We're a university robotics lab and we need a small humanoid with gripping arms for our whole-body motion work: walking, crawling, rolling over its back, climbing, hanging and pulling itself up. We'd build two a year. Students will run it indoors in dry rooms, on a slack safety line when it climbs. Keep it under 900 mm to the top of the head with the legs at full stretch, and 10.3 kg at most, because one person has to lift it. It runs from its own 12 V supply. It must carry the mini PC our software lives on (122 x 120 mm, 48 mm deep, 620 g, M3 threads at 95 x 80 mm in its base).

The hands have to get to any position and angle, reach 400 mm straight out from the shoulder, and lift 0.5 kg there for a short while. Our climbing frame has bars 30 to 65 mm thick, grooved lengthwise, plus some rough holds. One hand should hold 124 N on a grooved bar, and it must not let go when the power is cut. Either foot should take the whole robot, 112 N. We want to log the forces at every hand and foot, see holds in depth, and give people in front a face to look at. Anybody nearby must be able to stop the motors by hand, and so must the operator across the room, without shutting down the computer.

A small machine shop makes the parts. There will be no moulds or dies for two robots, and one technician puts it all together with hand tools, so any motor has to be replaceable without taking a whole limb apart.

# The design

**Where the torque goes**

The load cases come first. Standing on two feet puts 56 N on each leg, and a step briefly puts 112 N on one. The 124 N asked of one hand is 62 N a finger. The arm lifts 0.5 kg at its full reach.

For two robots a year I buy the drives: 12 V smart servos with encoder and driver inside. The small one stalls at 4.1 N m and weighs 82 g; the large one stalls at 10.6 N m and weighs 165 g. I allow a fifth of stall for steady work.

Six axes let a hand take any position and angle. A leg gets four: a sideways swing, two in the leg's plane, and the ankle. A roll axis at the ankle would add another servo to each foot, so the sole tips onto its edge when the legs spread.

An ordinary thigh with a servo pair at the knee is the simplest leg. With a level 131 mm thigh, that pair alone carries 56 × 0.131 = 7.3 N m, against 4.2 N m rated for two large servos. I choose a five-bar loop instead: four servos sit at the hip, two turning a pair of outer cranks and two a forked centre crank, and both pairs share the load. The centre crank runs in the limb's middle and the outer ones at least 55 mm either side of it, so they can cross. The arms use the same loop with 112 mm cranks and small servos.

Each limb hangs on a back-to-back pair of small servos that swings it sideways. A small servo's shaft takes about 40 N sideways, and a step puts 56 N on each of the two. So each swing horn runs in its own 20 x 27 x 4 mm bearing. The legs' outer cranks also get support bearings.

**Arms and hands**

Straight out, the arm reaches about 470 mm. The payload and the arm's own parts ask about 6 N m of the shoulder's 8.2 N m at stall. The outer cranks are worse off: I estimate 8.16 N m of 8.2 in the worst pose. That is why I drill lightening holes in the gripper's servo post and cut windows in its base. At the wrist, the payload alone takes 0.5 × 9.81 × 0.15 = 0.74 N m of the servo's 4.1 N m at stall. The hand's own weight brings that above the 0.8 N m steady rating, so the lift must be short.

For the grip I compare rubber pads with needles. I put friction on a smooth bar at about 40 N, a third of what is asked. Each finger therefore carries 14 sprung needles in four rows 3 mm apart, which drop into the grooves. The links keep the fingers parallel, and the input pin can shift sideways so that both fingers land.

A 24-tooth, module 1 pinion drives the rack. I estimate 92 N on the rack in a hang, so the pinion must hold 92 × 0.012 = 1.1 N m. The servo's steady 0.8 N m won't do that, and it holds nothing without power. A two-way roller lock rated at 4 N m sits between servo and pinion: the servo turns it both ways and the load cannot.

**The trunk**

Two 25 mm square aluminium tubes stand 270 mm apart, joined by bent struts and flat cross plates. A printed box trunk would need threads in nylon at every joint, where the limbs pull hardest. The battery stands in a cage in front, the computer behind, and the boards in side boxes. The spacing leaves 127 mm between the leg blocks.

For rolling, two nylon hoops run from shoulder to hip. Their rearmost line lies about 170 mm behind the computer, so the floor meets the hoops. A closed back shell would do the same job but would shut in the computer's fan.

The head has a curved 104 mm wide screen for the face and a stereo depth camera below it.

**What the shop makes**

- Highly loaded pieces (crank hubs, forks, yokes, gripper links) are 7075 aluminium, milled or laser-cut. The rest of the metalwork is mostly 6061. The bent struts are 5052, which takes a tight bend.
- Link tubes are bought 8 x 6 mm carbon fibre, bonded into milled ends. The 2.9 m in the robot weighs 99 g, against 173 g in aluminium.
- Covers, head, hoops, feet and fingers are sintered PA12, which needs no tooling and allows hollow shapes. Where nylon would be overloaded I let metal in. At the ankle, two 8 mm pegs on the driven plate take 10.6 / (2 × 0.0216) = 245 N each, plus at most 56 N of weight. On 3.5 mm of nylon that is 11 MPa.

**Power, cables and stopping**

An arm at stall draws 10 × 2.3 = 23 A and a leg 2 × 2.3 + 5 × 4.4 = 26.6 A. Large hip servos make that 7 × 4.4 = 30.8 A, and need larger fuses than the present 3 A each. The pack is 11.1 V, 9 Ah, good for 120 A for 10 s, behind a 70 A main fuse, with a relay and fuse for each limb. Two mushroom buttons, one on the back and one beside the battery in front, lie in series with a radio stop and the relay coils. The computer has its own converter and stays on.

Each limb's feed crosses its swing joint along the axis, where it only twists. Cables run outside the links, tied to the tubes.

**Assembly and service**

The technician first joins columns, struts and plates with the swing drives. Head, computer, battery, boxes and hoops go on next. Each limb is built on its cradle, its tubes are bonded with their ends lined up on a flat plate, the loop is pinned shut, and the limb is screwed to the swing cheeks. Its foot or hand follows, and the cables come last. A centre crank's fork is screwed to one servo and driven by the other through a square plug. The plug's servo comes off sideways by itself, and the screwed one once the plug is out. The battery lifts out of the top of its cage.

**Check against the brief**

- Height: met, at most 790 mm with the legs straight.
- Mass: missed. I add up about 11.5 kg against 10.3. The 34 servos, four force sensors, battery and computer alone are 5.35 kg. With the hip servos below it's at least 11.8 kg. I ask the lab: may one person lift that, or which task goes?
- Reach: met, about 470 mm. Lifting 0.5 kg: to be tested on a full pack, for 30 s at most. On a half-empty one the servos give 7% less, 7.6 N m, and the worst pose is missed. So the controller lifts only out to the side with the crank axes upright, where the swing pair carries the load with about 6 N m.
- Bars of 30 to 65 mm: met. The jaws close to 24 mm and open to 84 mm, or 76 mm between needle points.
- Holding 124 N: to be tested on the real bars and rough holds. Smooth bars are out. The arm itself misses it: a straight hang puts 124 / 2 = 62 N on each outer crank's horn and each side of the wrist's pitch servo, over the 40 N a small shaft takes. The same pull overloads the wrist's yaw servo sideways and its roll servo along the shaft. All these places need support bearings.
- Grip without power: met on rating, 4 N m against the 1.5 N m to which I limit the drive. The other joints have no brakes and sag, hence the safety line. A person's hand caught in the jaws would stay caught after a stop. So the coupling between servo and lock has four holes in its rim for a 3 mm hex key, which turns both back: 1.5 N m at 60 mm is 25 N, plus the dead servo's drag, which is to be tested. The operator keeps the key with the radio stop's transmitter.
- 112 N on one foot: missed as a stance. The foot holds (its 8 mm floor alone would see 116 × 112 / 600 = 22 MPa, about half of PA12's strength), but the hip would need 112 × 0.135 = 15 N m and stalls at 8.2. Large swing servos would hold that briefly, for 0.33 kg more in servos alone, on a robot already too heavy. They must go in: 116 × 0.135 = 15.7 N m, of 21.2. Each is 10 mm deeper, so the legs' crank servos and the hoops' lower feet must make room. Even then they hold it only briefly, so it keeps to quick short steps.
- Ankle: the full weight on the toe edge takes 112 × 0.095 = 10.6 N m, all the servo has. On the heel edge it takes 12.5, so balance must keep the load further in. At 116 N it's 11 and 13 N m. Horn and idler then take 58 N each, still to be checked against the servo's side-load limit.
- Walking, crawling, rolling, climbing and pull-ups: to be tested. A deep crouch exceeds steady torque, so the robot rests with straighter legs.
- Leg centre crank: with both servos at stall, its tube sees 14.5 N m at the socket, about 420 MPa. To be tested before hard landings; if it breaks, a thicker-walled tube must go in.
- Any position and angle of the hand: missed in part. Six axes give it within the joints' ranges, but the wrist pitches only from -130 to 27°, and the controller must keep the gripper 20° clear of its own forearm. I ask the lab which holds need more, since that takes a new wrist.
- Stopping by hand: met. When it lies on its hoops the back button is underneath, so a second one sits in front, in series. It stands 30 mm behind the battery cage's face, so the floor meets the cage first.
- Depth view, face, radio stop, 12 V and the mini PC, on its 95 x 80 mm holes: met.
- Force logging: not shown yet. A 48 mm six-axis sensor sits above every wrist and ankle, but its range must cover 124 N at a hand, and 116 N with 10.6 N m at a foot.
- Two a year with no moulds, and hand assembly: met.
- Motor replacement: met, though the column covers the screws of a rear swing servo, so there the limb comes off whole and the servo's seat is drawn out of the column.

**Open points**

The model below doesn't have the large hip servos or the arms' extra bearings yet.

- Release waits for: hip servos, arm bearings, the ankle's side load, the sensors' range, a trial of the jaw release, the lab's word on mass and wrist angles.

design.py (build123d, millimetres) builds the pieces and their assembly, and ends with product, the parts list, where each made piece names the folder of its shop programs. Its other words: bodies: what moves as one, the first standing still; joins: how the copies of a body hold; joints: a tree, each at 0 in the pose drawn; stops: copies that meet at the end of a range; loops: pins that close a linkage; couples: gears, screws, belts and cables; cables: drawn only; order: each copy with the way it comes from, and how far; show: about six seconds of the product at work; yearly: how many are made in a year; spec: the ratings, loads, sizes and flows of such a product; drives: what moves each axis; tools: tool points with their payload; balances: it walks, flies, swims or balances; tolerances: datums, sizes and fits that matter, by piece. Part 1 of 4:

FILE: design.py
"""An 11.5 kg biped with two six-axis gripper arms, two four-axis legs and two back rails."""
import math
from bisect import bisect
from collections import defaultdict, namedtuple
from contextlib import contextmanager
from functools import cache
from itertools import accumulate

from build123d import *


# ---------------------------------------------------------------- sizes

# Fasteners: clearance hole, pitch, socket head diameter
CLEAR = {2: 2.2, 2.5: 2.7, 3: 3.4, 4: 4.5}
PITCH = {2: 0.4, 2.5: 0.45, 3: 0.5, 4: 0.7}
HEAD = {2: 3.8, 2.5: 4.5, 3: 5.5, 4: 7}
INSERT_D, INSERT_LONG = 4, 5  # M3 heat-set insert
TAPPING_PILOT = {2.2: 1.7, 2.9: 2.3}
WASHER = (4.3, 9, 0.8)  # M4
LEAD_IN, SUNK, SUNK_SMALL = 0.3, 5.6, 4.5  # chamfer on fits, and the mouths of an M2.5 and an M2 countersink

# Smart servos, to the mounting sizes of the Dynamixel XM430 and XM540
# boss: the horn's centring boss; reach: how far a screw may enter the horn
Servo = namedtuple("Servo", "name wide long deep head horn proud boss pcd thread reach end_holes side_holes corners")
SMALL = Servo("Small", 28.5, 46.5, 34, 11.25, 20.5, 2, 8, 16, 2, 2, (16, 12), (24, 12), (40, 22))
LARGE = Servo("Large", 33.5, 58.5, 44, 13.75, 26, 2.6, 10, 22, 2.5, 2.5, (20, 16), (32, 16), (52, 27))
HORN_THICK, HORN_BOSS_HIGH, HORN_SPARE, SERVO_SHAFT = 4.6, 2, 0.5, 8  # spare: room under a screw's tip
CASE_PORT, CASE_PORT_X = (5, 3), 22  # lead outlet in the back cover
CASE_THREAD, CASE_CORNER, CASE_SOCKET = 4.5, 2, (10, 8, 3)
CASE_SEAM, CASE_COVER = 0.4, 2  # the groove between the case and each cover, and its distance from the cover's face
PILOT = {s: s.boss + 0.1 for s in (SMALL, LARGE)}
HORN_GRIP = {SMALL: 3, LARGE: 3.5}  # what a plain hub or cheek puts under a horn screw's head
# Support bearings on the horns, 6704 and ET3227: bore, outside, and the holder's outside
RING = {SMALL: (20, 27, 30), LARGE: (27, 32, 36)}
RING_WIDE, RING_RELIEF, RING_SHOULDER, RING_PLAY, HOLDER_THICK, HOLDER_HOLE = 4, 0.4, 1.6, 0.02, 2, 3
SERVO_RATING = {"Small": (4.1, 46), "Large": (10.6, 30)}  # stall torque in N m and free speed in rpm at 12 V; 7% less on a half-empty pack

# Trunk
COLUMN_X, TRUNK_Y = 135, 12
SHOULDER_Z, HIP_Z = 543, 257.5
COLUMN, COLUMN_WALL = 25, 3
FLUTE_X, FLUTE_WIDE, FLUTE_DEEP = 7, 6, 1
SEAT_FLANGE, SEAT_HIGH, SPIGOT, SPIGOT_LONG = 4, 20, 18.6, 18
SEAT_SCREW_Y = SMALL.deep / 2 + SMALL.end_holes[1] / 2
SEAT_SCREWS = [(side * SMALL.end_holes[0] / 2, y) for side in (-1, 1) for y in (-SEAT_SCREW_Y, SMALL.end_holes[1] - SEAT_SCREW_Y, SEAT_SCREW_Y)]  # all four of the front servo, which carries most
COLUMN_LOW = HIP_Z + SMALL.long - SMALL.head + SEAT_HIGH
COLUMN_LONG = SHOULDER_Z - HIP_Z - 2 * (SMALL.long - SMALL.head + SEAT_HIGH)
COLUMN_Z = COLUMN_LOW + COLUMN_LONG / 2
WING_SCREW, WING_SCREW_Y, WING_SCREW_UP = 12, 4, 2.5  # from the column's end, from its middle, above the wing's middle
RAIL_SCREWS, SEAT_FLUTE = (5.5, -6), 5.5  # from the column's end: into the seat's spigot and into its neck
BEAM_LOW = COLUMN_LOW + WING_SCREW - WING_SCREW_UP
BEAM_HIGH = COLUMN_LOW + COLUMN_LONG - WING_SCREW - WING_SCREW_UP
BEAM_GAP = SMALL.deep + SMALL.proud  # from the trunk's middle to each cross plate
BEAM_THICK, BEAM_HALF, BEAM_WIDE, BEAM_EYE_X, BEAM_EYE = 4, 61, 20, 49.5, 8
BEAM_SLOT_X, BEAM_SLOT = 22.5, (24, 10)
TAB_WIDE, TAB_HIGH, TAB_SCREW, TAB_SCREW_X = 40, 33, 26, 13
WING_THICK, WING_BEND, WING_WIDE, WING_ROOT_WIDE, WING_BAR, WING_RIM = 3, 3, 18, 13, 5, 2.5
WING_ROOT_X = COLUMN_X - COLUMN / 2 - WING_THICK / 2
POSTURE_TAIL = BEAM_EYE_X + SMALL.long - SMALL.head
WING_PATH = [(39, BEAM_GAP - WING_THICK / 2), (63, BEAM_GAP - WING_THICK / 2), (WING_ROOT_X, 11.5)]
POSTURE_PATH = [(POSTURE_TAIL + WING_THICK / 2, 31), (POSTURE_TAIL + WING_THICK / 2, 15.5), (WING_ROOT_X, 11.5)]
POSTURE_WIDE, POSTURE_EDGE, POSTURE_POCKET = 23, 1.5, ((-8, 26), 27, 2.5)  # the pocket's ends, half width and roof
COVER_Z, COVER_HIGH, COVER_WALL, COVER_INNER, COVER_FRONT = 397, 128, 2, 62, 46
COVER_CORNER, COVER_LIP, COVER_GAP, COVER_SCREW_Y, COVER_SCREW_Z = 7, 11.5, 4, 7.5, 50
COVER_TOE, STOP_RIB, PRINT_PLAY = (3, 7), (3, 14), 0.25  # width and reach of a toe, thickness and place of a rib
BOARD_X, BOARD_SIZE, BOARD_HOLES, BOARD_CORNER, BOARD_BOSS, BOARD_THICK = 104, (76, 120), (66, 110), 3, 3.5, 1.6
BOARD_INSERT, RELAY_HIGH = 3, 25.2  # length of the board's M3 inserts; its AZSR131 relays stand between it and the column
# Sockets on the power board; the arms' lie at its upper end and the legs' opposite
SOCKETS = {"minus": (29.5, 0), "plus": (13.5, 0), "regulator": (-5, 0), "stop": (-12.5, 0)}
for limb_kind, board_end in (("arm", 1), ("leg", -1)):
    SOCKETS[f"{limb_kind} buses"] = (32.3, 41.5 * board_end)
    for limb_side, feed_x, swing_x in (("left", -6, -3), ("right", 16, 22.2)):
        SOCKETS |= {f"{limb_side} {limb_kind} {use}": (x, y * board_end) for use, x, y in (("feed", feed_x, 39.5), ("data", swing_x - 12.5, 50), ("front swing", swing_x, 55.5), ("rear swing", swing_x, 50))}
FEED_POLES, BOARD_LEAD_HOLE, BOOT = 7.2, 4.4, (13, 6)  # between an XT60's contacts; for each battery lead, and the cap over its solder joint
STOP_AT, STOP_HOLE, STOP_DEEP = (90, -16), 16.2, 26  # on the back
STOP_SLOT, STOP_SLOT_Y = (76, 4), 20  # vent in the rear box's side
RECEIVER, RECEIVER_AT = (30, 40, 12), (85, 28)  # of the remote stop
CAGE_WIDE, CAGE_DEEP, CAGE_HIGH, CAGE_WALL, CAGE_FRONT, CAGE_LOW = 62, 54, 140, 2.5, -99, 331
BATTERY, BATTERY_PLAY, CAGE_RIB = (54, 42, 126), 0.5, (7, 16)  # thickness and place of the ribs behind the pack
BATTERY_Y = CAGE_WALL + BATTERY_PLAY / 2 + BATTERY[1] / 2
STRAP, STRAP_Y, LEAD_NOTCH, CAGE_PADS = (12, 1), 11, ((4, 28), 15), ((-18, 18), (-18, 10))
PLUG, PLUG_NOSE, PLUG_AT, PLUG_POLES = (28, 20, 11), (26, 12, 8), (12, 5), 14  # AS150U, in the pack's top end
FUSE_HOLDER, FUSE_EAR, FUSE_SCREWS, FUSE_Z = (22, 46, 20), (9, 62, 2.5), 54, 403  # covered MIDI holder on the cage's back
FRONT_STOP_X, FRONT_STOP_EAR, FRONT_STOP_RIB = 46.5, (60, 18.5, 4), (3, 24)  # second stop button; the end, half height and thickness of its ear on the cage, and the ribs' thickness and reach
COMPUTER, COMPUTER_Y, COMPUTER_Z, COMPUTER_HOLES = (122, 35, 120), 80, 414, (95, 80)
COMPUTER_PLATE, COMPUTER_SPACER, COMPUTER_SOCKET, COMPUTER_ROWS = 3, 10, (12, 12, 6), (12, 22)
INERTIAL_SENSOR, BUS_ADAPTER, REGULATOR = (36, 36, 12), (44, 80, 16), (44, 74, 22)
MOUNT_BLOCK, MOUNT_HOLES, MOUNT_DROP, MOUNT_WEB = (60, 58), (46, 44), -16, 5

# Back rails: the centre line starts level at (y, z), and runs through straights (length, 0) and arcs (radius, angle)
RAIL_START, RAIL_LINE = (22, 504.5), [(16, 0), (60, 86), (23, 0), (40, -120), (277, -101), (38, -106), (53, 0), (91, 61), (18, 0)]
RAIL_WIDE, RAIL_DEEP, RAIL_GROOVE, RAIL_EDGE = 28, 30, (14, 12, 12), 1.5
# A rail's foot with its gusset, and the notch for the swing drive: y, distance beyond the column's end, radius
RAIL_FOOT = [(24.5, -19, 0), (36, -19, 4), (52, 2, 25), (75, 15, 0), (62, 34, 0), (45, 30, 0), (24.5, 30, 0)]
RAIL_NOTCH = [(0, 13, 0), (38, 13, 3), (38, 25, 0), (45, 28, 2), (45, 60, 0), (0, 60, 0)]
RAIL_FOOT_WIDE, RAIL_FOOT_SEAT, RAIL_COUNTERBORE = 27, 8, (10, 50)

# Head. Hood rows: x, front, back, bottom, top, fullness, widest line, and how far that line rises toward the brow
HOOD = [(0, -50, 48, 520, 661.5, (2.1, 3), 617, 20), (20, -47, 47, 520, 660.5, (2.1, 3), 616, 20), (34, -40, 45, 522, 658.5, (2.1, 3), 614, 18), (46, -29, 42, 527, 653, (2.2, 3), 607, 15),
        (55, -18, 38, 536, 644, (2.3, 3), 598, 10), (62, -12, 35, 540, 634, (2.3, 3), 590, 5), (72, -5, 30, 543, 624, (2.2, 2.8), 581, 0), (80, 2, 23, 553, 607, 2.2, 578, 0),
        (84, 7, 18, 564, 593, 2, 578, 0), (86, 11, 14, 574, 582, 2, 578, 0)]
HOOD_ROOM = [(0, -46, 44, 524, 658.5, (2.1, 3), 616, 20), (20, -43, 43, 524, 657.5, (2.1, 3), 615, 20), (33, -36, 41, 526, 655.5, (2.1, 3), 613, 18), (44, -24, 38, 531, 650, (2.2, 3), 606, 15),
             (53, -10, 34, 540, 640, (2.3, 3), 597, 10), (60, -3, 31, 545, 630, (2.3, 3), 589, 5), (69, 0, 27, 547, 621, (2.2, 2.8), 581, 0), (76, 4, 21, 556, 605, 2.2, 578, 0),
             (80, 9, 16, 568, 588, 2, 578, 0)]
# The rolled rim on each side of the screen. Rows: height, front, back, and its inner and outer edge
HOOD_RIM = [(546, -4, 0, 59, 62), (555, -12.5, -4, 56, 64), (575, -16, -7, 55.5, 65), (605, -17, -7, 55.5, 65), (622, -15.5, -5, 54, 62.5), (632, -11, -3, 53, 59), (638, -5, -2, 54, 56)]
HOOD_OPEN, HOOD_NAPE, HOOD_BROW = 57.5, 612, 645.5
HOOD_SCREWS, HOOD_PAD = [(51, 9), (51, 19)], ((47, 76), (5, 23), 9)
SCREEN_R, SCREEN_Y, SCREEN_HALF, SCREEN_LOW, SCREEN_THICK, SCREEN_CORNER = 58, 15, 52, 563, 1.2, 12
SCREEN_LEAD_Z = 576
FRAME_LOW, FRAME_FLOOR, FRAME_WALL = 553.5, 5, 2
FRAME_SCREWS, NECK_SHELF, NECK_SLAB = [(20, -0.5), (20, 16)], (21, 9.5), 5
CAMERA, CAMERA_BACK, CAMERA_Z, CAMERA_HOLES = (90, 25, 25), -5, 538.5, 45
STEREO_BASE, CAMERA_FIELD, CAMERA_LENS = 65, 70, 6
NECK_WALL, NECK_HALF, NECK_DECK, NECK_POST = 9, 30, 37, [(484, 10, 30), (521, 31, 30)]
MASK_SCREW = (22, 521.5)
MASK_EYE, MASK_RIM, MASK_WINDOW = 7, (17, 6), (28, 13)  # each eye flares from the lens to the camera's field
MASK_FACE, MASK_BACK, MASK_CURVE, MASK_THICK = -39, -17, 105, 12
MASK_EDGE = [(8, 551, 4), (16, 546, 4), (26, 546, 6), (55, 568, 8), (62, 556, 8), (53.5, 535, 3), (62.5, 515, 9), (51, 503, 9), (25, 519, 8), (16, 519, 4), (9, 524, 5)]
# Mask petals: root, tip, and rows along each: length, half width, half depth
PETALS = [((18, -35, 539), (58, -22, 561), [(0, 5, 5), (16, 7, 8), (33, 10.5, 10), (47, 9.5, 9)]),
          ((16, -35, 528), (58, -22, 511), [(0, 6, 6), (16, 8.5, 9), (33, 11.5, 11), (47, 10.5, 10)])]
DISH = ((33, -43, 543), (57, -31, 555), [(0, 2, 3), (8, 5, 5), (18, 7.5, 6.5), (28, 7, 6)])

# Limb linkages: 8 x 6 carbon tubes bonded into aluminium ends
TUBE, TUBE_BORE, SOCKET, SOCKET_BORE, SOCKET_FLOOR, SOCKET_END = 8, 6, 11, 8.1, 11, 29
VENT, KEEPER_AT, KEEPER = 1.5, 4, (2, 2)  # air hole at a socket's floor; set screw, from its mouth
PIN, PIN_PLAY, PIN_HEAD = 4, 0.01, (5.6, 1.5)  # g6: the pins slide through the bearings
PIN_EYE, PIN_EYE_WIDE, PIN_BOSS, PIN_BOSS_HIGH, PIN_SCREW, PIN_SCREW_MOUTH = 14, 12, 5.6, 1.5, 4, 5.6
BEARING_EYE, BEARING_D, BEARING_WIDE, BEARING_FLANGE = 16, 9, 4, (10.3, 1)  # F684ZZ
GRIP = 0.01  # by which a bearing's one pressed ring is tight
BEARING_SEAT, BEARING_SPACER = BEARING_D - GRIP, SOCKET - 2 * (BEARING_WIDE - BEARING_FLANGE[1])
KNEE_BEARING_D, KNEE_BEARING_WIDE, KNEE_FLANGE = 13, 5, (15, BEARING_FLANGE[1])  # F624ZZ in the rear knees, where the cranks stand far outboard of the rods
KNEE_SEAT, KNEE_SPACER = KNEE_BEARING_D - GRIP, SOCKET - 2 * (KNEE_BEARING_WIDE - KNEE_FLANGE[1])
EYE_STEP = (SOCKET + PIN_EYE_WIDE) / 2 + BEARING_FLANGE[1] + PIN_BOSS_HIGH
ROD_Z, CENTRE_Z = 41, 10  # outer rods and inner horn faces, from the limb's middle
Limb = namedtuple("Limb", "servo crank_x front_y crank inner adapter hub_z hub_floor strip plate")
ARM = Limb(SMALL, -8.25, -93, 112, 145, 4, 7, 18, 14, 5)
LEG = Limb(LARGE, -7.25, -94, 131, 145, 6, 6.8, 24, 24, 4)
CRADLE_SLOT, CRADLE_SLOT_END, CHEEK_EYE = 22, -47, 21
HUB_THICK, HUB_RAMP = 3, 8.5
HUB_LOW = RING_WIDE + RING_RELIEF
HUB_TOP = HUB_LOW + HUB_THICK
COUNTERBORE = {SMALL: (4.1, 3.4), LARGE: (4.8, 1.9)}
SUNK_SCREWS = {ARM: 4, LEG: 8}  # in a swing cheek or a leg's hub; the legs' carry the robot at every step, and take all of a horn's threads
SWING_EYE, SWING_FOOT, SWING_FOOT_LOW = 23, 17, 1.6  # a swing cheek is thick beyond the bearing's holder
SWING_SCREW_Z = (SWING_FOOT_LOW + HUB_TOP) / 2
FORK_EYE, FORK_FLOOR, FORK_CROTCH, FORK_WAIST, FORK_FLOAT = {SMALL: 25, LARGE: 32}, {SMALL: 20.5, LARGE: 23.25}, 4, 5.5, 0.2
SQUARE, SQUARE_PLAY = {SMALL: (15.5, 2.1), LARGE: (20.6, 2.5)}, 0.04  # side and corner radius of the window that a drive square fills
SQUARE_BAND = 0.012  # plus or minus, on each flank of a drive square and its window
KNEE_FLOOR, ELBOW_PIN = 24, 26
YOKE_X, YOKE_THICK, YOKE_D, YOKE_KNEE, YOKE_MOUTH, YOKE_SOCKET = 147, 4, 50, 27, 40, 12
LUG, LUG_BLEND = (-14, -32), 6.5
SENSOR_D, SENSOR_LONG, SENSOR_PILOT, SENSOR_TOP_HOLE, SENSOR_END_HOLE = 48, 32, 20, 12, (7, 20)

# Foot
ANKLE_Y, ANKLE_Z, SOLE_THICK = -39, 32, 2
FOOT_TOE, FOOT_HEEL, FOOT_NARROW = -95, 112, 43
FOOT_WIDE = LARGE.deep + 2 * (LARGE.proud + HORN_GRIP[LARGE])
FOOT_TOP = [(FOOT_TOE, -22, 3), (-14, 5, 10), (18, 5, 10), (54, -3, 8), (79, 13, 3), (FOOT_HEEL, -22, 3)]
FOOT_WINDOWS = [[(-89, -24, 0.4), (-17, -24, 1), (-26, -9.5, 12), (-40, -9, 2)], [(19, -24, 1), (107, -24, 0.8), (78.5, 7.5, 1), (55, -8, 8), (30, -5.5, 12)]]
FOOT_POCKET = [(-6, -22, 10), (6, -22, 10), (62, 20), (-62, 20)]
FOOT_EYE, FOOT_TAPER = 31, (-52, -40)
ANKLE_HUB, ANKLE_FLANGE, ANKLE_WALL = 27, 2, (3.5, 27)  # the plate's hub and flange; the nylon behind it, and how far that runs each way
ANKLE_PEG, ANKLE_PEG_AT, ANKLE_PEG_GRIP = 8, (21, -5), 0.06
FOOT_SLOT = ((4, 19), (20, 62), (-14, 10))  # for the ankle's leads when the heel comes up
SHOE_LIP, SHOE_LIP_HIGH = 4.5, 12

# Wrist, from its centre: x along the hand, y to the back, z outboard
WRIST_CHEEK, WRIST_EYE, BOW_WEB, BOW_HORN, BOW_BAR, BOW_BAR_X, BOW_END = 3, 22, 5, -32, 2.5, -20, 3
BOW_GRIP, BOW_SCREW_X, CORNER_THICK, CORNER_RIB = 4, 6, 4, 3
ROLL_HORN, ROLL_CHEEK = 71.5, 6
ROLL_FOOT, ROLL_SCREWS = (-16, 10), (-11, 5)
GRIPPER_AT = (89, 29, -57)

# Gripper, from the middle of its base's back: x along the hand, y inboard, z to the back
LINK_WIDE, LINK_NARROW, LINK_PIN, LINK_HOLE = 7.5, 6.5, 3, 3.03
LINK_THICK, PLATE_THIN, LINK_GAP = 4, 2.5, 0.05  # base and coupler; slide and cell plate; room on each side of a link
LINK_THIN, DRIVE_THICK = 3 - 2 * LINK_GAP, 4 - 2 * LINK_GAP  # on shoulders 3 and 4 long
SHOULDER_THREAD, SHOULDER_HEAD, NUT = 2.4, (4.5, 2), (4, 1.6)
GUIDE_PIVOT, ROCKER_PIVOT = (4.75, 4), (4.5, 37.5)
GUIDE_STEP, GUIDE_LEAN = 11, 30  # the lower guide's pins lean toward the fingertips, which keeps it 48 degrees or more from dead centre
UPPER_LINK, LOWER_LINK, ROCKER, DRIVE_LINK, DRIVE_TAIL, DRIVE_LAP, LAP_PLAY, RACK_LINK = 43.3, 24.3, 24.5, 50, 10, 12, 0.05, 32
INPUT_X, STROKE = -23.5, (-4.4, 25.6)
GUIDE_RAIL, GUIDE_RAIL_X, GUIDE_HOLES = (61, 9, 6.5), -64.5, 20  # MGN9 rail
CARRIAGE, CARRIAGE_X, CARRIAGE_HOLES = (29, 20, 10), -74.5, (10, 15)
MODULE, PINION_TEETH, PINION_WIDE, PINION_X, PINION_Y, BACKLASH = 1, 24, 12, -45, 24.4, 0.1  # y: the end of its journal
RACK_BAR, RACK_HIGH, RACK_LONG, RACK_X, RACK_Y, RACK_GAPS, RACK_SCREW = 8, 10, 60, -57, 15.6, (-10, 4), 26
RACK_PITCH_Z = CARRIAGE[2] + PLATE_THIN + RACK_HIGH - MODULE
PINION_Z = RACK_PITCH_Z + MODULE * PINION_TEETH / 2
# Roller lock between servo and pinion: the servo turns it both ways, and the load neither
LOCK_D, LOCK_Y, LOCK_LONG, LOCK_FLANGE, LOCK_FLAT, LOCK_SCREWS = RING[SMALL][1], -2, 13, (30, 1), 1.5, (3, 9)  # y: under its flange
LOCK_SHAFT, LOCK_HEX, LOCK_HEX_PLAY, LOCK_ENDS = 8, 6, 0.05, (-9, 21)
COUPLING, COUPLING_KEY, GRIPPER_HORN_Y = (21, 6), (3.6, 5), -11.5  # holes in its rim for a 3 mm hex key, which opens the jaws by hand
# The servo post bridges the slide: a barrel on a foot beside the rack, and a wall for the servo on a second foot
POST_THICK, POST_BARREL, POST_WEB, POST_FOOT, POST_LEG, POST_HOLE, POST_FILLET = 5, 32, 4, 6, (-30, -11.5), 3, 5.5
POST_SCREWS, POST_LEG_HOLES = 12, (-26.5, -21.5, -14.5)  # from the barrel foot's dowel to its screws; the other foot's dowel and screws, whose heads pass under the wrist cheek
POST_DOWEL, RACK_ROOM = (8, 6), 0.8  # the dowel's length and its hole's depth
POST_LIGHT, POST_FOOT_LIGHT = (12, -68, -14.5), (8, 6.5, 13)  # lightening holes: size, x in the web and y in the wall; size, spread and height in the barrel's foot
CLOSED_STOP_AT, CLOSED_STOP_LONG = 9, 6  # along the rocker
FINGER_BORE, FINGER_PIN = LINK_PIN + 0.1, 24
FINGER_POST, FINGER_SIDE, FINGER_SLOT, CELL_X, CELL_Y, CELL_DEEP, CELL_EAR = 25, 14, 7.3, (14, 28), (-9, 38), 32, 17
NEEDLE, NEEDLE_LONG, NEEDLE_OUT, NEEDLE_HEAD, NEEDLE_GUIDE, NEEDLE_CLEAR = 0.93, 22, 4, (2.5, 1), 1, 1.8
NOSE_THICK, NOSE_TAIL, NOSE_SCREW, NOSE_HOLE = 5, (7.5, 11, 2), (10.7, 6.5), 2.4  # the needles' metal guide; its tail's end, half width and thickness
SPRING_D, SPRING_WIRE, SPRING_BORE, SPRING_FREE = 2.3, 0.15, 2.8, 48
NEEDLE_ROWS, NEEDLE_PITCH = ((16.5, 3), (19.5, 4), (22.5, 3), (25.5, 4)), 7  # place and count
NEEDLES = [(x, NEEDLE_PITCH * (k - (count - 1) / 2)) for x, count in NEEDLE_ROWS for k in range(count)]
SPRING_SEAT = CELL_Y[0] - NEEDLE_OUT + NEEDLE_LONG

ARM_POSE = {"left": (35, 29.5, -5.8, 27, 0, 0), "right": (39.6, 28, 0.5, 27, 2, 0)}
SIDES = {"left": 1, "right": -1}
# Ranges: swing (up from level for an arm, out from plumb for a leg), outer crank and centre crank; wrist axes from straight.
# The cranks give a limb's 210 and 240 degree sweeps; within them the controller keeps the links clear of trunk, head and each other, and a gripper 20 degrees short of its forearm.
RANGES = {"arm": ((-43, 130), (-180, 30), (-180, 30)), "leg": ((-45, 90), (-214, 26), (-166, 57)), "ankle": (-73, 32), "pitch": (-130, 27), "yaw": (-90, 90), "roll": (0, 180)}
SIDE_SHIFT = 4
HOLD, WEIGHT, PAYLOAD = 124, 112, 0.5  # N that one gripper's needles hold across a bar's grooves, N on one foot; kg that an arm lifts briefly, estimated

# Harness: thicknesses of the leads, and the bend radius in thicknesses
MAIN, CORE, FOREARM_LEAD, DATA_LEAD, DROP, CABLE_BEND = 6.3, 3, 3.5, 3, 2, 3.3
FEED, FEED_CORES, FEED_PAIR = 6.4, (1.5, -0.55), 1.5  # a feed is two cores and a data pair: its envelope, and where they lie in it
TIE, TIE_LOOP, TIE_AT = (2.5, 0.8), (7.8, 2), (55, 78)  # strap; the lead's distance from the tube and its room; places on centre crank and inner rod
SPLITTER, SPLITTER_Y = (18, 44, 14), -10
TAPS, TAP, TAP_LANES = (-17, -10, -3, 4), (12.5, 4.2, 6), (-4.5, 4.5, -1.5, 1.5)  # four JST EH sockets with four poles
INLET, DATA_INLET, DATA_INLET_Z, OUTLET = (15.6, 8.1, 4), (10, 3.8, 4), 11.5, (15.6, 5.6, 4)  # XT60 and three-pole JST EH for the feed; XT30(2+2) for the limb
CLAMP_WIDE, CLAMP_TAB, CLAMP_SCREW, CLAMP_LEAD = 8, 2, 9, 5.5  # P-clip for a feed; its screw's distance from the lead, and the lead's height
CLAMP_AT = ((39, -60), 29)  # on the rail's foot (y, and height from the swing axis) and on the cradle
CLIP, CLIP_LEAD = (10, 6, 5), 2.4  # for the wrist's leads
CLIP_AT = ((-4, -20, 225), (-14.5, -4.5, 17), 17)  # on the front cheek and under the bow, each with the lead's heading, and on the front roll cheek
SENSOR_TIE = (-44, 22.5)  # from the wrist's centre, and degrees outboard of the sensor's front
CROSSING_Y, FEED_LOOP = 16, (52, 75.5)  # where the feeds cross the trunk, and how far behind a swing joint they lie on its axis
FEED_LEVELS = (48, 55.5, 53)  # of a right limb's feed and its two swing leads, from the boxes' middle

# ---------------------------------------------------------------- sketching and drilling

X, Y, Z = Vector(1, 0, 0), Vector(0, 1, 0), Vector(0, 0, 1)
BASE = (Align.CENTER, Align.CENTER, Align.MIN)


def polar(r, angle):
    return Vector(r * math.cos(math.radians(angle)), r * math.sin(math.radians(angle)))


def heading(a, b):
    return math.degrees(math.atan2(b.Y - a.Y, b.X - a.X))


def meet(a, ra, b, rb, side):
    """The pin that lies ra from a and rb from b, left (1) or right (-1) of the line from a to b."""
    d = (b - a).length
    return a + polar(ra, heading(a, b) + side * math.degrees(math.acos((ra * ra + d * d - rb * rb) / (2 * ra * d))))


def grid(a, b):
    return [(i * a / 2, j * b / 2) for i in (-1, 1) for j in (-1, 1)]


def horn_holes(servo, count=4):
    return [tuple(polar(servo.pcd / 2, 45 + 360 / count * k))[:2] for k in range(count)]


def tail(servo):
    return servo.long - servo.head


def outline(*corners):
    """A flat shape through corners (x, y) or (x, y, radius)."""
    points, runs = [Vector(c[0], c[1]) for c in corners], []
    for k, p in enumerate(points):
        r = corners[k][2] if len(corners[k]) > 2 else 0
        u, v = (points[k - 1] - p).normalized(), (points[(k + 1) % len(points)] - p).normalized()
        half = math.acos(max(-1, min(1, u.dot(v)))) / 2
        runs.append([p + u * (r / math.tan(half)), p + (u + v).normalized() * (r / math.sin(half) - r), p + v * (r / math.tan(half))] if r else [p])
    return closed(runs)


def belt(*circles):
    """The flat shape that a belt takes round circles (x, y, radius), anticlockwise; a radius of 0 is a corner, a negative one a hollow."""
    def normal(a, b):
        return heading(Vector(a[:2]), Vector(b[:2])) - math.degrees(math.acos((a[2] - b[2]) / math.dist(a[:2], b[:2])))
    runs = []
    for k, c in enumerate(circles):
        start, end = normal(circles[k - 1], c), normal(c, circles[(k + 1) % len(circles)])
        turn = (end - start) % 360 - (360 if c[2] < 0 else 0)
        runs.append([Vector(c[:2]) + polar(c[2], start + turn * f) for f in ((0, 0.5, 1) if c[2] else (0,))])
    return closed(runs)


def closed(runs):
    edges = []
    for run, following in zip(runs, runs[1:] + runs[:1]):
        if len(run) == 3:
            edges.append(Edge.make_three_point_arc(*run))
        if (run[-1] - following[0]).length > 1e-6:
            edges.append(Edge.make_line(run[-1], following[0]))
    return Face(Wire(edges))


def both_sides(corners):
    """Corners on one side of the x axis, followed by their mirror images."""
    return [*corners, *((c[0], -c[1], *c[2:]) for c in reversed(corners))]


def mirrored(corners):
    """The same about the y axis."""
    return [*corners, *((-c[0], *c[1:]) for c in reversed(corners))]


def rounded(wide, high, r):
    return outline(*both_sides([(-wide / 2, high / 2, r), (wide / 2, high / 2, r)]))


def prism(shape, low, high, plane=Plane.XY, mode=Mode.ADD):
    """Extrudes a flat shape from low to high along the plane's normal."""
    extrude(plane.offset(low) * shape, high - low, dir=plane.z_dir, mode=mode)


def block(xs, ys, zs, mode=Mode.ADD):
    with Locations(tuple(sum(span) / 2 for span in (xs, ys, zs))):
        Box(*(abs(b - a) for a, b in (xs, ys, zs)), mode=mode)


def bosses(points, along, d, long, mode=Mode.ADD):
    with Locations(*(Plane(Vector(p), z_dir=along) for p in points)):
        Cylinder(d / 2, long, align=BASE, mode=mode)


def drill(points, along, d, deep):
    bosses(points, along, d, deep, Mode.SUBTRACT)


def tap(points, along, d, deep):
    """Blind threads; the core hole runs three pitches further."""
    drill(points, along, d, deep)
    drill(points, along, d - PITCH[d], deep + 3 * PITCH[d])


def countersink(points, along, d, mouth):
    with Locations(*(Plane(Vector(p), z_dir=along) for p in points)):
        Cone(mouth / 2, d / 2, (mouth - d) / 2, align=BASE, mode=Mode.SUBTRACT)


def bore(points, along, d, deep, through=False):
    """A fitting hole with a lead-in chamfer."""
    drill(points, along, d, deep)
    countersink(points, along, d, d + 2 * LEAD_IN)
    if through:
        countersink([Vector(p) + along * deep for p in points], -along, d, d + 2 * LEAD_IN)


def on(points, z):
    return [(x, y, z) for x, y in points]


def plate(shape, thick, holes):
    """A flat piece about z = 0, with through holes {diameter: points}."""
    prism(shape, -thick / 2, thick / 2)
    for d, points in holes.items():
        drill(on(points, -thick / 2), Z, d, thick)


def horn_face(servo, count=4):
    """The holes that mate with a servo's horn or idler."""
    return {PILOT[servo]: [(0, 0)], CLEAR[servo.thread]: horn_holes(servo, count)}


def section(x, y0, y1, z0, z1, n, mid, lean):
    """A full-shouldered oval across X; n is 2 for an ellipse and more for a squarer one, above and below mid; lean tips it back and brings its crown forward."""
    y, half, edges = (y0 + y1) / 2, (y1 - y0) / 2, []
    for high, power in zip((z1 - mid, z0 - mid), n):
        turns = [k * math.pi / 400 for k in range(401)]
        oval = [(math.copysign(abs(math.cos(t)) ** (2 / power), math.cos(t)), abs(math.sin(t)) ** (2 / power) if 0 < k < 400 else 0) for k, t in enumerate(turns)]
        fine = [Vector(x, y + half * c - 0.4 * lean * s * s * (high > 0), mid + high * s - lean * c * (1 - s)) for c, s in oval]
        run = [0, *accumulate((b - a).length for a, b in zip(fine, fine[1:]))]
        spots = [(bisect(run, s := run[-1] * k / 12) - 1, s) for k in range(1, 12)]
        points = [fine[0], *(fine[i] + (fine[i + 1] - fine[i]) * ((s - run[i]) / (run[i + 1] - run[i])) for i, s in spots), fine[-1]]
        ways = [Z * math.copysign(run[-1] / 12, way * high) for way in (1, -1)]
        edges.append(Edge.make_spline(points, ways, parameters=list(range(13)), scale=False))
    return Wire(edges)


def body(rows, count=24, at=Plane.XY):
    """A smooth solid through rows (x, y0, y1, z0, z1, n, mid, lean), lofted at even steps."""
    flat = [(*r[:5], *(r[5] if isinstance(r[5], tuple) else (r[5], r[5])), *r[6:]) for r in rows]
    steps = [math.hypot(b[0] - a[0], max(abs(v - u) for u, v in zip(a[1:5], b[1:5]))) for a, b in zip(flat, flat[1:])]
    rates = [[(v - u) / h for u, v in zip(a, b)] for a, b, h in zip(flat, flat[1:], steps)]
    slopes = [rates[0], *([2 * p * q / (p + q) if p * q > 0 else 0 for p, q in zip(a, b)] for a, b in zip(rates, rates[1:])), rates[-1]]
    wires = []
    for i in range(count):
        s, k = i * sum(steps) / (count - 1), 0
        while k < len(steps) - 1 and s > steps[k]:
            s, k = s - steps[k], k + 1
        t, h = s / steps[k], steps[k]
        r = [(1 + 2 * t) * (1 - t) ** 2 * a + t * (1 - t) ** 2 * h * p + t * t * (3 - 2 * t) * b + t * t * (t - 1) * h * q for a, b, p, q in zip(flat[k], flat[k + 1], slopes[k], slopes[k + 1])]
        wires.append(at * section(*r[:5], (r[5], r[6]), *r[7:]))
    return Solid.make_loft(wires)


SIDE = Plane.YZ  # sketches in (y, z), extruded along x
FRONT = Plane.XZ  # sketches in (x, z), extruded along -y

# ---------------------------------------------------------------- trunk


def make_column():
    """Square tube; the front face is fluted."""
    with BuildPart() as column:
        Box(COLUMN, COLUMN, COLUMN_LONG)
        Box(COLUMN - 2 * COLUMN_WALL, COLUMN - 2 * COLUMN_WALL, COLUMN_LONG, mode=Mode.SUBTRACT)
        with Locations((-FLUTE_X, -COLUMN / 2), (FLUTE_X, -COLUMN / 2)):
            Box(FLUTE_WIDE, 2 * FLUTE_DEEP, COLUMN_LONG, mode=Mode.SUBTRACT)
        drill([(-COLUMN / 2, y, z) for y, z in grid(2 * WING_SCREW_Y, COLUMN_LONG - 2 * WING_SCREW)], X, CLEAR[3], COLUMN)
        drill([(0, COLUMN / 2, end * (COLUMN_LONG / 2 - RAIL_SCREWS[0])) for end in (-1, 1)], -Y, CLEAR[4], COLUMN_WALL)
        drill([(-COLUMN / 2, y, z + COVER_Z - COLUMN_Z) for y, z in grid(2 * COVER_SCREW_Y, 2 * COVER_SCREW_Z)], X, 2.5, COLUMN)
    return column.part


def make_servo_seat():
    """Carries a pair of swing servos and plugs into the column; z = 0 is the face under their cases."""
    across = SMALL.end_holes[0]
    with BuildPart() as seat:
        prism(rounded(SMALL.wide, 2 * SMALL.deep, 3), 0, SEAT_FLANGE)
        block((-COLUMN / 2, COLUMN / 2), (TRUNK_Y - COLUMN / 2, TRUNK_Y + COLUMN / 2), (SEAT_FLANGE, SEAT_HIGH))
        with BuildSketch(Plane.XY.offset(SEAT_HIGH)), Locations((0, TRUNK_Y)):
            RectangleRounded(SPIGOT, SPIGOT, 1)
        extrude(amount=SPIGOT_LONG)
        chamfer(seat.edges().group_by(Axis.Z)[-1], LEAD_IN)
        # Flutes; the rear ones lead the driver to its screws
        drill([(x, TRUNK_Y + y, SEAT_FLANGE) for x, y in grid(across, 2 * (SEAT_SCREW_Y - TRUNK_Y))], Z, SEAT_FLUTE, SEAT_HIGH + SPIGOT_LONG)
        drill(on(SEAT_SCREWS, 0), Z, CLEAR[2.5], SEAT_FLANGE)
        drill([(-SPIGOT / 2, TRUNK_Y + y, SEAT_HIGH + WING_SCREW) for y in (-WING_SCREW_Y, WING_SCREW_Y)], X, 3, SPIGOT)
        drill([(0, TRUNK_Y + SPIGOT / 2, SEAT_HIGH + RAIL_SCREWS[0])], -Y, 4, SPIGOT)
        drill([(0, TRUNK_Y + COLUMN / 2, SEAT_HIGH + RAIL_SCREWS[1])], -Y, 4, COLUMN)
    return seat.part


def make_cross_plate():
    edge = BEAM_WIDE / 2
    half = [(BEAM_HALF - 8, -edge, 2), (BEAM_HALF, 2 - edge, 2), (BEAM_HALF, edge - 2, 2), (BEAM_HALF - 8, edge, 2), (TAB_WIDE / 2, edge, 3), (TAB_WIDE / 2, TAB_HIGH, 5)]
    with BuildPart() as cross:
        plate(outline(*mirrored(half)), BEAM_THICK, {
            PILOT[SMALL]: [(-BEAM_EYE_X, 0), (BEAM_EYE_X, 0)], CLEAR[3]: [(0, 0)],
            CLEAR[2]: [(side * BEAM_EYE_X + x, y) for side in (-1, 1) for x, y in horn_holes(SMALL)],
            3: [(x, TAB_SCREW) for x in (-TAB_SCREW_X, 0, TAB_SCREW_X)]})
        with BuildSketch(), Locations((-BEAM_SLOT_X, 0), (BEAM_SLOT_X, 0)):
            SlotOverall(*BEAM_SLOT)
        extrude(amount=BEAM_THICK, both=True, mode=Mode.SUBTRACT)
    return cross.part


def wing_leg(path):
    """A wing's leg between its two bends: start, direction, length, the bends' angles (left is positive) and their setbacks."""
    a, b, c = map(Vector, path)
    turns = [heading(b, c) - heading(a, b), -90 - heading(b, c)]
    backs = [(WING_BEND + WING_THICK / 2) * math.tan(math.radians(abs(t) / 2)) for t in turns]
    way = (c - b).normalized()
    return b + way * backs[0], way, (c - b).length - sum(backs), turns, backs


def wing_edges(path, wide):
    """Along the leg, on one side of its middle bar: the waisted edge and the window."""
    long, top, root = wing_leg(path)[2], wide / 2, WING_ROOT_WIDE / 2
    knee, bar, clear = 0.62 * long, WING_BAR / 2, 2 * WING_THICK + 0.5  # the windows stop short of the bends
    return [(0, top), (knee, top - 1), (long, root)], [(clear, bar, 1.5), (long - clear, bar, 1), (knee, top - 1 - WING_RIM, 1.5), (clear, top - WING_RIM, 1.5)]


def wing(path, wide, holes):
    """A three-bar strut bent from one strip: two pads, two legs, and a root that lies on the column."""
    start, way, long, turns, _ = wing_leg(path)
    line = [*map(Vector, path), Vector(WING_ROOT_X, 0)]
    aims = [heading(line[0], line[1]), heading(line[0], line[1]) + turns[0] / 2, -90 - turns[1] / 2, -90]
    faces = [[(*tuple(p + polar(side * WING_THICK / 2 / math.cos(math.radians(t / 2)), aim + 90))[:2], t and WING_BEND + WING_THICK * (side * t < 0))
              for p, aim, t in zip(line, aims, [0, *turns, 0])] for side in (1, -1)]
    edge, window = wing_edges(path, wide)
    with BuildPart() as strut:
        prism(outline(*faces[1], *reversed(faces[0])), -wide / 2, wide / 2)
        for up in (1, -1):
            leg = Plane(start, x_dir=way, z_dir=way.cross(Z) * up)
            prism(outline(*edge, (long + 20, edge[-1][1]), (long + 20, wide), (0, wide)), -20, 20, leg, Mode.SUBTRACT)
            prism(outline(*window), -WING_THICK, WING_THICK, leg, Mode.SUBTRACT)
        for points, along, d in holes:
            drill(points, along, d, WING_THICK)
        drill([(WING_ROOT_X - WING_THICK / 2, WING_SCREW_Y, WING_SCREW_UP)], X, CLEAR[3], WING_THICK)
        mirror(about=Plane.XZ)
    return strut.part


def make_wing():
    return wing(WING_PATH, WING_WIDE, [([(BEAM_EYE_X + x, BEAM_GAP, z) for x, z in horn_holes(SMALL)], -Y, 2), ([(BEAM_EYE_X, BEAM_GAP, 0)], -Y, BEAM_EYE)])


def make_posture_wing():
    """The short wing between the posture block and the column."""
    return wing(POSTURE_PATH, POSTURE_WIDE, [([(POSTURE_TAIL, SEAT_SCREW_Y, end * SMALL.end_holes[0] / 2) for end in (-1, 1)], X, CLEAR[2.5])])


def make_posture_block():
    """The trunk has no powered waist: this block, of a servo pair's outline and hollow from below, ties its fourth corner. Origin on the cross plates' eye."""
    half, (ends, room, roof), pad = SMALL.wide / 2, POSTURE_POCKET, SMALL.horn / 2
    with BuildPart() as spacer:
        prism(outline(*both_sides([(-SMALL.head, BEAM_GAP, 2), (pad - 1, BEAM_GAP, 2), (pad + 2, SMALL.deep, 5.5), (tail(SMALL), SMALL.deep, 2)])), -half, half)
        chamfer(spacer.edges().group_by(Axis.Z)[0] + spacer.edges().group_by(Axis.Z)[-1], POSTURE_EDGE)
        prism(outline(*both_sides([(x, room, 6.5) for x in ends])), -half, half - roof, mode=Mode.SUBTRACT)
        for side in (-1, 1):
            tap([(x, side * BEAM_GAP, z) for x, z in horn_holes(SMALL)], -Y * side, 2, 5)
            drill([(x, side * SMALL.deep, z) for x, z in holder_screws(SMALL)], -Y * side, 2.2, 1.5)
        tap([(tail(SMALL), y, z) for y, z in grid(2 * SEAT_SCREW_Y, SMALL.end_holes[0])], -X, 2.5, 6)
    return spacer.part


def side_box(hole):
    """Open at both ends for the harness; y = 0 is the trunk's middle."""
    inside, front = COLUMN_X + COLUMN / 2, -COVER_FRONT
    outside, back = inside + COVER_WALL, front + COVER_WALL
    with BuildPart() as cover:
        prism(outline((COVER_INNER, front, 1), (outside, front, COVER_CORNER), (outside, -COVER_GAP), (inside, -COVER_GAP), (inside, back, COVER_CORNER - COVER_WALL),
                      (COVER_INNER + COVER_WALL, back), (COVER_INNER + COVER_WALL, front + COVER_LIP), (COVER_INNER, front + COVER_LIP)), -COVER_HIGH / 2, COVER_HIGH / 2)
        toe = COVER_HIGH / 2 + COVER_TOE[1]
        block((COVER_INNER, COVER_INNER + COVER_TOE[0]), (front + 1, -BEAM_GAP - PRINT_PLAY), (-toe, toe))  # rests on the wings when the wall is pushed
        feet = [(BOARD_X + x, back, z) for x, z in grid(*BOARD_HOLES)]
        bosses(feet, Y, 2 * INSERT_D, BOARD_BOSS)
        drill([Vector(p) + Y * BOARD_BOSS for p in feet], -Y, INSERT_D, BOARD_INSERT + 1)
        drill([(outside, -COVER_SCREW_Y, end * COVER_SCREW_Z) for end in (-1, 1)], -X, CLEAR[2.5], COVER_WALL)
        if hole:
            drill([(STOP_AT[0], front, STOP_AT[1])], Y, STOP_HOLE, COVER_WALL)
            prism(rounded(*reversed(STOP_SLOT), 1.5), inside, outside, Plane((0, -STOP_SLOT_Y, 0), x_dir=Y, z_dir=X), Mode.SUBTRACT)
            seat = -COLUMN / 2 - PRINT_PLAY
            rib = outline((COVER_INNER + 1, back - 1), (inside - COVER_CORNER, back - 1), (inside + 1, back + COVER_CORNER), (inside + 1, seat), (inside - COLUMN, seat), (COVER_INNER + 1, front + COVER_LIP - 1))
            for z in (STOP_AT[1] - STOP_RIB[1], STOP_AT[1] + STOP_RIB[1]):  # lead a blow on the button into the column
                prism(rib, z - STOP_RIB[0] / 2, z + STOP_RIB[0] / 2)
    return cover.part


def make_side_box():
    return side_box(False)


def make_stop_box():
    """The side box that takes the stop button in a 16 mm panel hole."""
    return side_box(True)


def lens(x, z, wide, high):
    r = (wide * wide + high * high) / (4 * wide)
    with BuildSketch() as shape:
        with Locations((x - r + wide / 2, z)):
            Circle(r)
        with Locations((x + r - wide / 2, z)):
            Circle(r, mode=Mode.INTERSECT)
        fillet(shape.vertices().sort_by(Axis.Y)[::len(shape.vertices()) - 1], 1.5)
    return shape.face()


def make_battery_cage():
    """Origin at the middle of the lattice face."""
    w, h, back = CAGE_WIDE / 2, CAGE_HIGH / 2, TRUNK_Y - BEAM_GAP - BEAM_THICK - CAGE_FRONT
    windows = [lens(0, 0, 19, 49), lens(0, 46.5, 14, 31), lens(0, -46.5, 14, 31)]
    for i, j in grid(2, 2):
        windows += [lens(13.7 * i, 28.5 * j, 14.5, 34), outline(*((x * i, z * j, 1.2) for x, z in [(23.5, 43), (23.5, 62), (13.5, 51.5)])),
                    outline(*((x * i, z * j, 1) for x, z in [(4.5, 65.5), (17.5, 65.5), (10.5, 57.5)]))]
    windows += [outline((23.5 * i, -12.5, 1.2), (23.5 * i, 12.5, 1.2), (13.5 * i, 5, 6), (13.5 * i, -5, 6)) for i in (-1, 1)]
    screws = [(0, CAGE_DEEP - CAGE_WALL, z - CAGE_LOW - h) for z in (BEAM_LOW + TAB_SCREW, BEAM_HIGH - TAB_SCREW)]
    with BuildPart() as cage:
        block((-w, w), (0, CAGE_DEEP), (-h, h))
        fillet(cage.edges().filter_by(Axis.Z), 1.5)
        block((CAGE_WALL - w, w - CAGE_WALL), (CAGE_WALL, CAGE_DEEP - CAGE_WALL), (CAGE_WALL - h, h), Mode.SUBTRACT)
        for window in windows:
            prism(window, -CAGE_WALL, 0, FRONT, Mode.SUBTRACT)
        for (_, y, z), pad in zip(screws, CAGE_PADS):
            block(pad, (y, back), (z - 6, z + 6))
        drill(screws, Y, CLEAR[3], back)
        drill(screws, Y, 7, back - CAGE_DEEP + CAGE_WALL - 4)
        block(LEAD_NOTCH[0], (CAGE_DEEP - CAGE_WALL, CAGE_DEEP), (h - LEAD_NOTCH[1], h), Mode.SUBTRACT)
        for side in (-1, 1):  # ribs behind the pack, and slots in the floor for its strap
            block([side * CAGE_RIB[1] + end * CAGE_RIB[0] / 2 for end in (-1, 1)], (CAGE_WALL + BATTERY[1] + BATTERY_PLAY, CAGE_DEEP - CAGE_WALL), (CAGE_WALL - h, h - LEAD_NOTCH[1]))
            block((side * BATTERY[0] / 2, side * (w - CAGE_WALL)), [STRAP_Y + end * (STRAP[0] / 2 + 0.5) for end in (-1, 1)], (-h, CAGE_WALL - h), Mode.SUBTRACT)
        drill([(CAGE_RIB[1], CAGE_DEEP, FUSE_Z - CAGE_LOW - h + end * FUSE_SCREWS / 2) for end in (-1, 1)], -Y, TAPPING_PILOT[2.9], CAGE_DEEP - CAGE_WALL - BATTERY[1] - BATTERY_PLAY)
        end, half, thick = FRONT_STOP_EAR
        ear, (rib, reach) = CAGE_DEEP - thick, FRONT_STOP_RIB
        block((w - 2, end), (ear, CAGE_DEEP), (-half, half))
        for low in (-half, half - rib):  # lead a blow on the front button into the cage's side
            prism(outline((w - 1, ear - reach), (end, ear), (end, ear + 1), (w - 1, ear + 1)), low, low + rib)
        drill([(FRONT_STOP_X, ear, 0)], Y, STOP_HOLE, thick)
    return cage.part

def make_computer_mount():
    """A spine between the rear cross plates, with a block for the computer plate; origin on its front face, at the computer's height."""
    rows = [z - COMPUTER_Z for z in (BEAM_LOW + TAB_SCREW, BEAM_HIGH - TAB_SCREW)]
    deep = COMPUTER_Y - COMPUTER_SPACER - COMPUTER_PLATE - (TRUNK_Y + BEAM_GAP + BEAM_THICK)
    w, h = MOUNT_BLOCK[0] / 2, MOUNT_BLOCK[1] / 2
    with BuildPart() as mount:
        prism(outline((-TAB_WIDE / 2, rows[0] - 6, 4), (TAB_WIDE / 2, rows[0] - 6, 4), (TAB_WIDE / 2, rows[1] + 6, 4), (-TAB_WIDE / 2, rows[1] + 6, 4)), -MOUNT_WEB, 0, FRONT)
        prism(outline((-w, MOUNT_DROP - h, 6), (w, MOUNT_DROP - h, 6), (w, MOUNT_DROP + h, 6), (-w, MOUNT_DROP + h, 6)), -deep, 0, FRONT)
        drill([(x, 0, z) for x in (-TAB_SCREW_X, TAB_SCREW_X) for z in rows], Y, CLEAR[3], MOUNT_WEB)
        drill([(x, 0, z + MOUNT_DROP) for x, z in grid(*MOUNT_HOLES)], Y, TAPPING_PILOT[2.9], deep)
        drill([(0, deep, MOUNT_DROP)], -Y, 36, deep - MOUNT_WEB)
    return mount.part


def make_computer_plate():
    w, h = COMPUTER[0] / 2 - 2, COMPUTER[2] / 2
    with BuildPart() as carrier:
        plate(rounded(2 * w, 2 * h, 8), COMPUTER_PLATE, {CLEAR[3]: [*grid(*COMPUTER_HOLES), *((x, y + MOUNT_DROP) for x, y in grid(*MOUNT_HOLES))], 30: [(0, MOUNT_DROP)]})
        for side in (-1, 1):
            prism(outline((side * 52, -32, 3), (side * 52, 32, 3), (side * 34, 14, 3), (side * 34, -14, 3)), -COMPUTER_PLATE, COMPUTER_PLATE, mode=Mode.SUBTRACT)
    return carrier.part


def make_power_board():
    """Bare board: the battery's leads, and for each limb a stop relay, fused outlets and its RS-485 bus."""
    with BuildPart() as board:
        with BuildSketch():
            RectangleRounded(*BOARD_SIZE, BOARD_CORNER)
        extrude(amount=BOARD_THICK)
        drill(on(grid(*BOARD_HOLES), 0), Z, 3.2, BOARD_THICK)
        drill(on([SOCKETS["plus"], SOCKETS["minus"]], 0), Z, BOARD_LEAD_HOLE, BOARD_THICK)
    return board.part


def make_back_rail():
    """A grooved hoop with a gusseted foot on the column at each end; y and z as in the robot."""
    w, d, (mouth, root, deep) = RAIL_WIDE / 2, RAIL_DEEP / 2, RAIL_GROOVE
    half = [(-w, d, RAIL_EDGE), (-w, mouth / 2, 1), (deep - w, root / 2, 2)]
    side = both_sides(half)
    face, ends = TRUNK_Y + COLUMN / 2, [(COLUMN_LOW + COLUMN_LONG, 1), (COLUMN_LOW, -1)]
    with BuildPart() as rail:
        at, aim = Vector(0, *RAIL_START), Y
        for size, angle in RAIL_LINE:
            cut = Plane(at, x_dir=X, z_dir=aim) * outline(*mirrored(side))
            if angle:
                pivot = Axis(at + X.cross(aim) * math.copysign(size, angle), X * math.copysign(1, angle))
                revolve(cut, pivot, abs(angle))
                aim = aim.rotate(Axis.X, angle)
                at = pivot.position - X.cross(aim) * math.copysign(size, angle)
            else:
                extrude(cut, size, dir=aim)
                at += aim * size
        block((-RAIL_WIDE, RAIL_WIDE), (0, face), (0, 700), Mode.SUBTRACT)
        for end, out in ends:
            prism(outline(*((y, end + out * z, r) for y, z, r in RAIL_FOOT)), -RAIL_FOOT_WIDE / 2, RAIL_FOOT_WIDE / 2, SIDE)
            prism(outline(*((y, end + out * z, r) for y, z, r in RAIL_NOTCH)), -w, w, SIDE, Mode.SUBTRACT)
            drill([(0, face, end - out * z) for z in RAIL_SCREWS], Y, CLEAR[4], RAIL_FOOT_SEAT)
            drill([(0, face + RAIL_FOOT_SEAT, end - out * z) for z in RAIL_SCREWS], Y, *RAIL_COUNTERBORE)
            for way in (X, -X):  # for a feed's clamp
                drill([Vector(0, CLAMP_AT[0][0] - CLAMP_SCREW, end + out * (CLAMP_AT[0][1] + tail(SMALL) + SEAT_HIGH)) - way * (RAIL_FOOT_WIDE / 2)], way, TAPPING_PILOT[2.9], 9)
    return rail.part


# ---------------------------------------------------------------- head; x, y and z as in the robot


def make_neck():
    low, top = BEAM_HIGH - BEAM_WIDE / 2 + 2, BEAM_HIGH + BEAM_WIDE / 2
    wall = (CAMERA_BACK, CAMERA_BACK + NECK_WALL)
    with BuildPart() as neck:
        between = (TRUNK_Y - BEAM_GAP + PRINT_PLAY, TRUNK_Y + BEAM_GAP - PRINT_PLAY)
        block((-8, 8), between, (low, top))
        block((-NECK_DECK, NECK_DECK), between, (top - NECK_SLAB, top))
        with BuildSketch(FRONT.offset(BEAM_GAP + BEAM_THICK - TRUNK_Y)):
            with BuildLine():
                Polyline((-NECK_DECK, top + 1.6), (-NECK_DECK, top), (NECK_DECK, top), (NECK_DECK, top + 1.6))
                ThreePointArc((NECK_DECK, top + 1.6), (0, top + 3), (-NECK_DECK, top + 1.6))
            make_face()
        extrude(amount=-2 * (BEAM_GAP + BEAM_THICK))
        for z, wide, deep in NECK_POST:
            with BuildSketch(Plane.XY.offset(z)), Locations((0, wall[1] + 8 - deep / 2)):
                RectangleRounded(wide, deep, wide / 4)
        loft()
        prism(outline((-16, NECK_POST[-1][0] - 4), (16, NECK_POST[-1][0] - 4), (NECK_HALF, NECK_POST[-1][0] - 3, 4), (NECK_HALF, FRAME_LOW), (-NECK_HALF, FRAME_LOW), (-NECK_HALF, NECK_POST[-1][0] - 3, 4)), -wall[1], -wall[0], FRONT)
        block((-NECK_HALF, NECK_HALF), (wall[0], NECK_SHELF[0]), (FRAME_LOW - NECK_SHELF[1], FRAME_LOW))
        drill([(side * CAMERA_HOLES / 2, wall[0], CAMERA_Z) for side in (-1, 1)], Y, CLEAR[3], NECK_WALL)
        drill([(side * MASK_SCREW[0], wall[0], MASK_SCREW[1]) for side in (-1, 1)], Y, CLEAR[3], NECK_WALL)
        drill(on(mirrored(FRAME_SCREWS), FRAME_LOW), -Z, TAPPING_PILOT[2.9], NECK_SHELF[1])
        for end in (-1, 1):
            drill([(0, TRUNK_Y + end * BEAM_GAP, BEAM_HIGH)], -Y * end, INSERT_D, INSERT_LONG + 3)
    return neck.part


def screen_band(inner, outer, half, low, high, corner):
    """A band round the screen's axis, as wide as the screen and rounded at its top corners."""
    with BuildPart() as band:
        bosses([(0, SCREEN_Y, low)], Z, 2 * outer, high - low)
        drill([(0, SCREEN_Y, low)], Z, 2 * inner, high - low)
        prism(outline((-half, low), (half, low), (half, high, corner), (-half, high, corner)), math.sqrt(outer ** 2 - half ** 2) - SCREEN_Y - 1, SCREEN_R, FRONT, Mode.INTERSECT)
    return band.part


def make_screen_frame():
    back = SCREEN_R - SCREEN_THICK
    wall = screen_band(back - FRAME_WALL, back, SCREEN_HALF, FRAME_LOW, HOOD_BROW - 0.5, SCREEN_CORNER)
    sill = screen_band(back - 1, SCREEN_R + 1, SCREEN_HALF + 1, FRAME_LOW, SCREEN_LOW, 0)
    with BuildPart() as frame:
        bosses([(0, SCREEN_Y, FRAME_LOW)], Z, 2 * back - 1, FRAME_FLOOR)
        block((-SCREEN_R, SCREEN_R), (HOOD_PAD[1][1] + 1, SCREEN_Y + SCREEN_R), (FRAME_LOW, SCREEN_LOW), Mode.SUBTRACT)
        add([wall, sill])
        drill([(0, SCREEN_Y, SCREEN_LEAD_Z)], -Y, 12, SCREEN_R)  # for the screen's plug
        drill(on(mirrored(FRAME_SCREWS + HOOD_SCREWS), FRAME_LOW), Z, CLEAR[3], FRAME_FLOOR)
    return frame.part


def make_hood():
    """A cap over the screen with a rim and a hollow lobe on each side; open at the back."""
    rows = [*((-r[0], *r[1:]) for r in reversed(HOOD[1:])), *HOOD]
    room = [*((-r[0], *r[1:]) for r in reversed(HOOD_ROOM[1:])), *HOOD_ROOM]
    outer, inner, floor = body(rows, 41), body(room, 37), FRAME_LOW + FRAME_FLOOR
    rim = body([(*r, 2, (r[3] + r[4]) / 2, 0) for r in HOOD_RIM], 14, Plane((0, 0, 0), x_dir=Z, z_dir=-X))
    half = [(HOOD_OPEN, 500), (HOOD_OPEN, 612, 60), (SCREEN_HALF + 2, HOOD_BROW, SCREEN_CORNER + 1.5)]
    with BuildPart() as hood:
        add(outer)
        add([rim, rim.mirror(Plane.YZ)])
        add(inner, mode=Mode.SUBTRACT)
        prism(outline(*mirrored(half)), -2, 80, FRONT, Mode.SUBTRACT)
        prism(outline((-HOOD_OPEN, 499), (HOOD_OPEN, 499), (HOOD_OPEN, HOOD_NAPE, 6), (-HOOD_OPEN, HOOD_NAPE, 6)), -80, 0, FRONT, Mode.SUBTRACT)
        for side in (-1, 1):
            block([side * x for x in HOOD_PAD[0]], HOOD_PAD[1], (floor, floor + HOOD_PAD[2]))
        drill(on(mirrored(HOOD_SCREWS), floor), Z, TAPPING_PILOT[2.9], HOOD_PAD[2])
    return hood.part


def petal(root, tip, rows):
    """One wing of the bow tie, with a ridge along its front and a round end."""
    along = (Vector(tip) - Vector(root)).normalized()
    long, wide, thick = rows[-1]
    ends = [(long - wide * (1 - math.sqrt(1 - f * f)), wide * f, thick * f) for f in (1, 0.85, 0.6, 0.35, 0.12)]
    return body([(x, -w, w, -t, t, (2.2, 1.7), 0, 0) for x, w, t in [*rows[:-1], *ends]], 16, Plane(root, x_dir=along, z_dir=(Y - along * along.Y)))
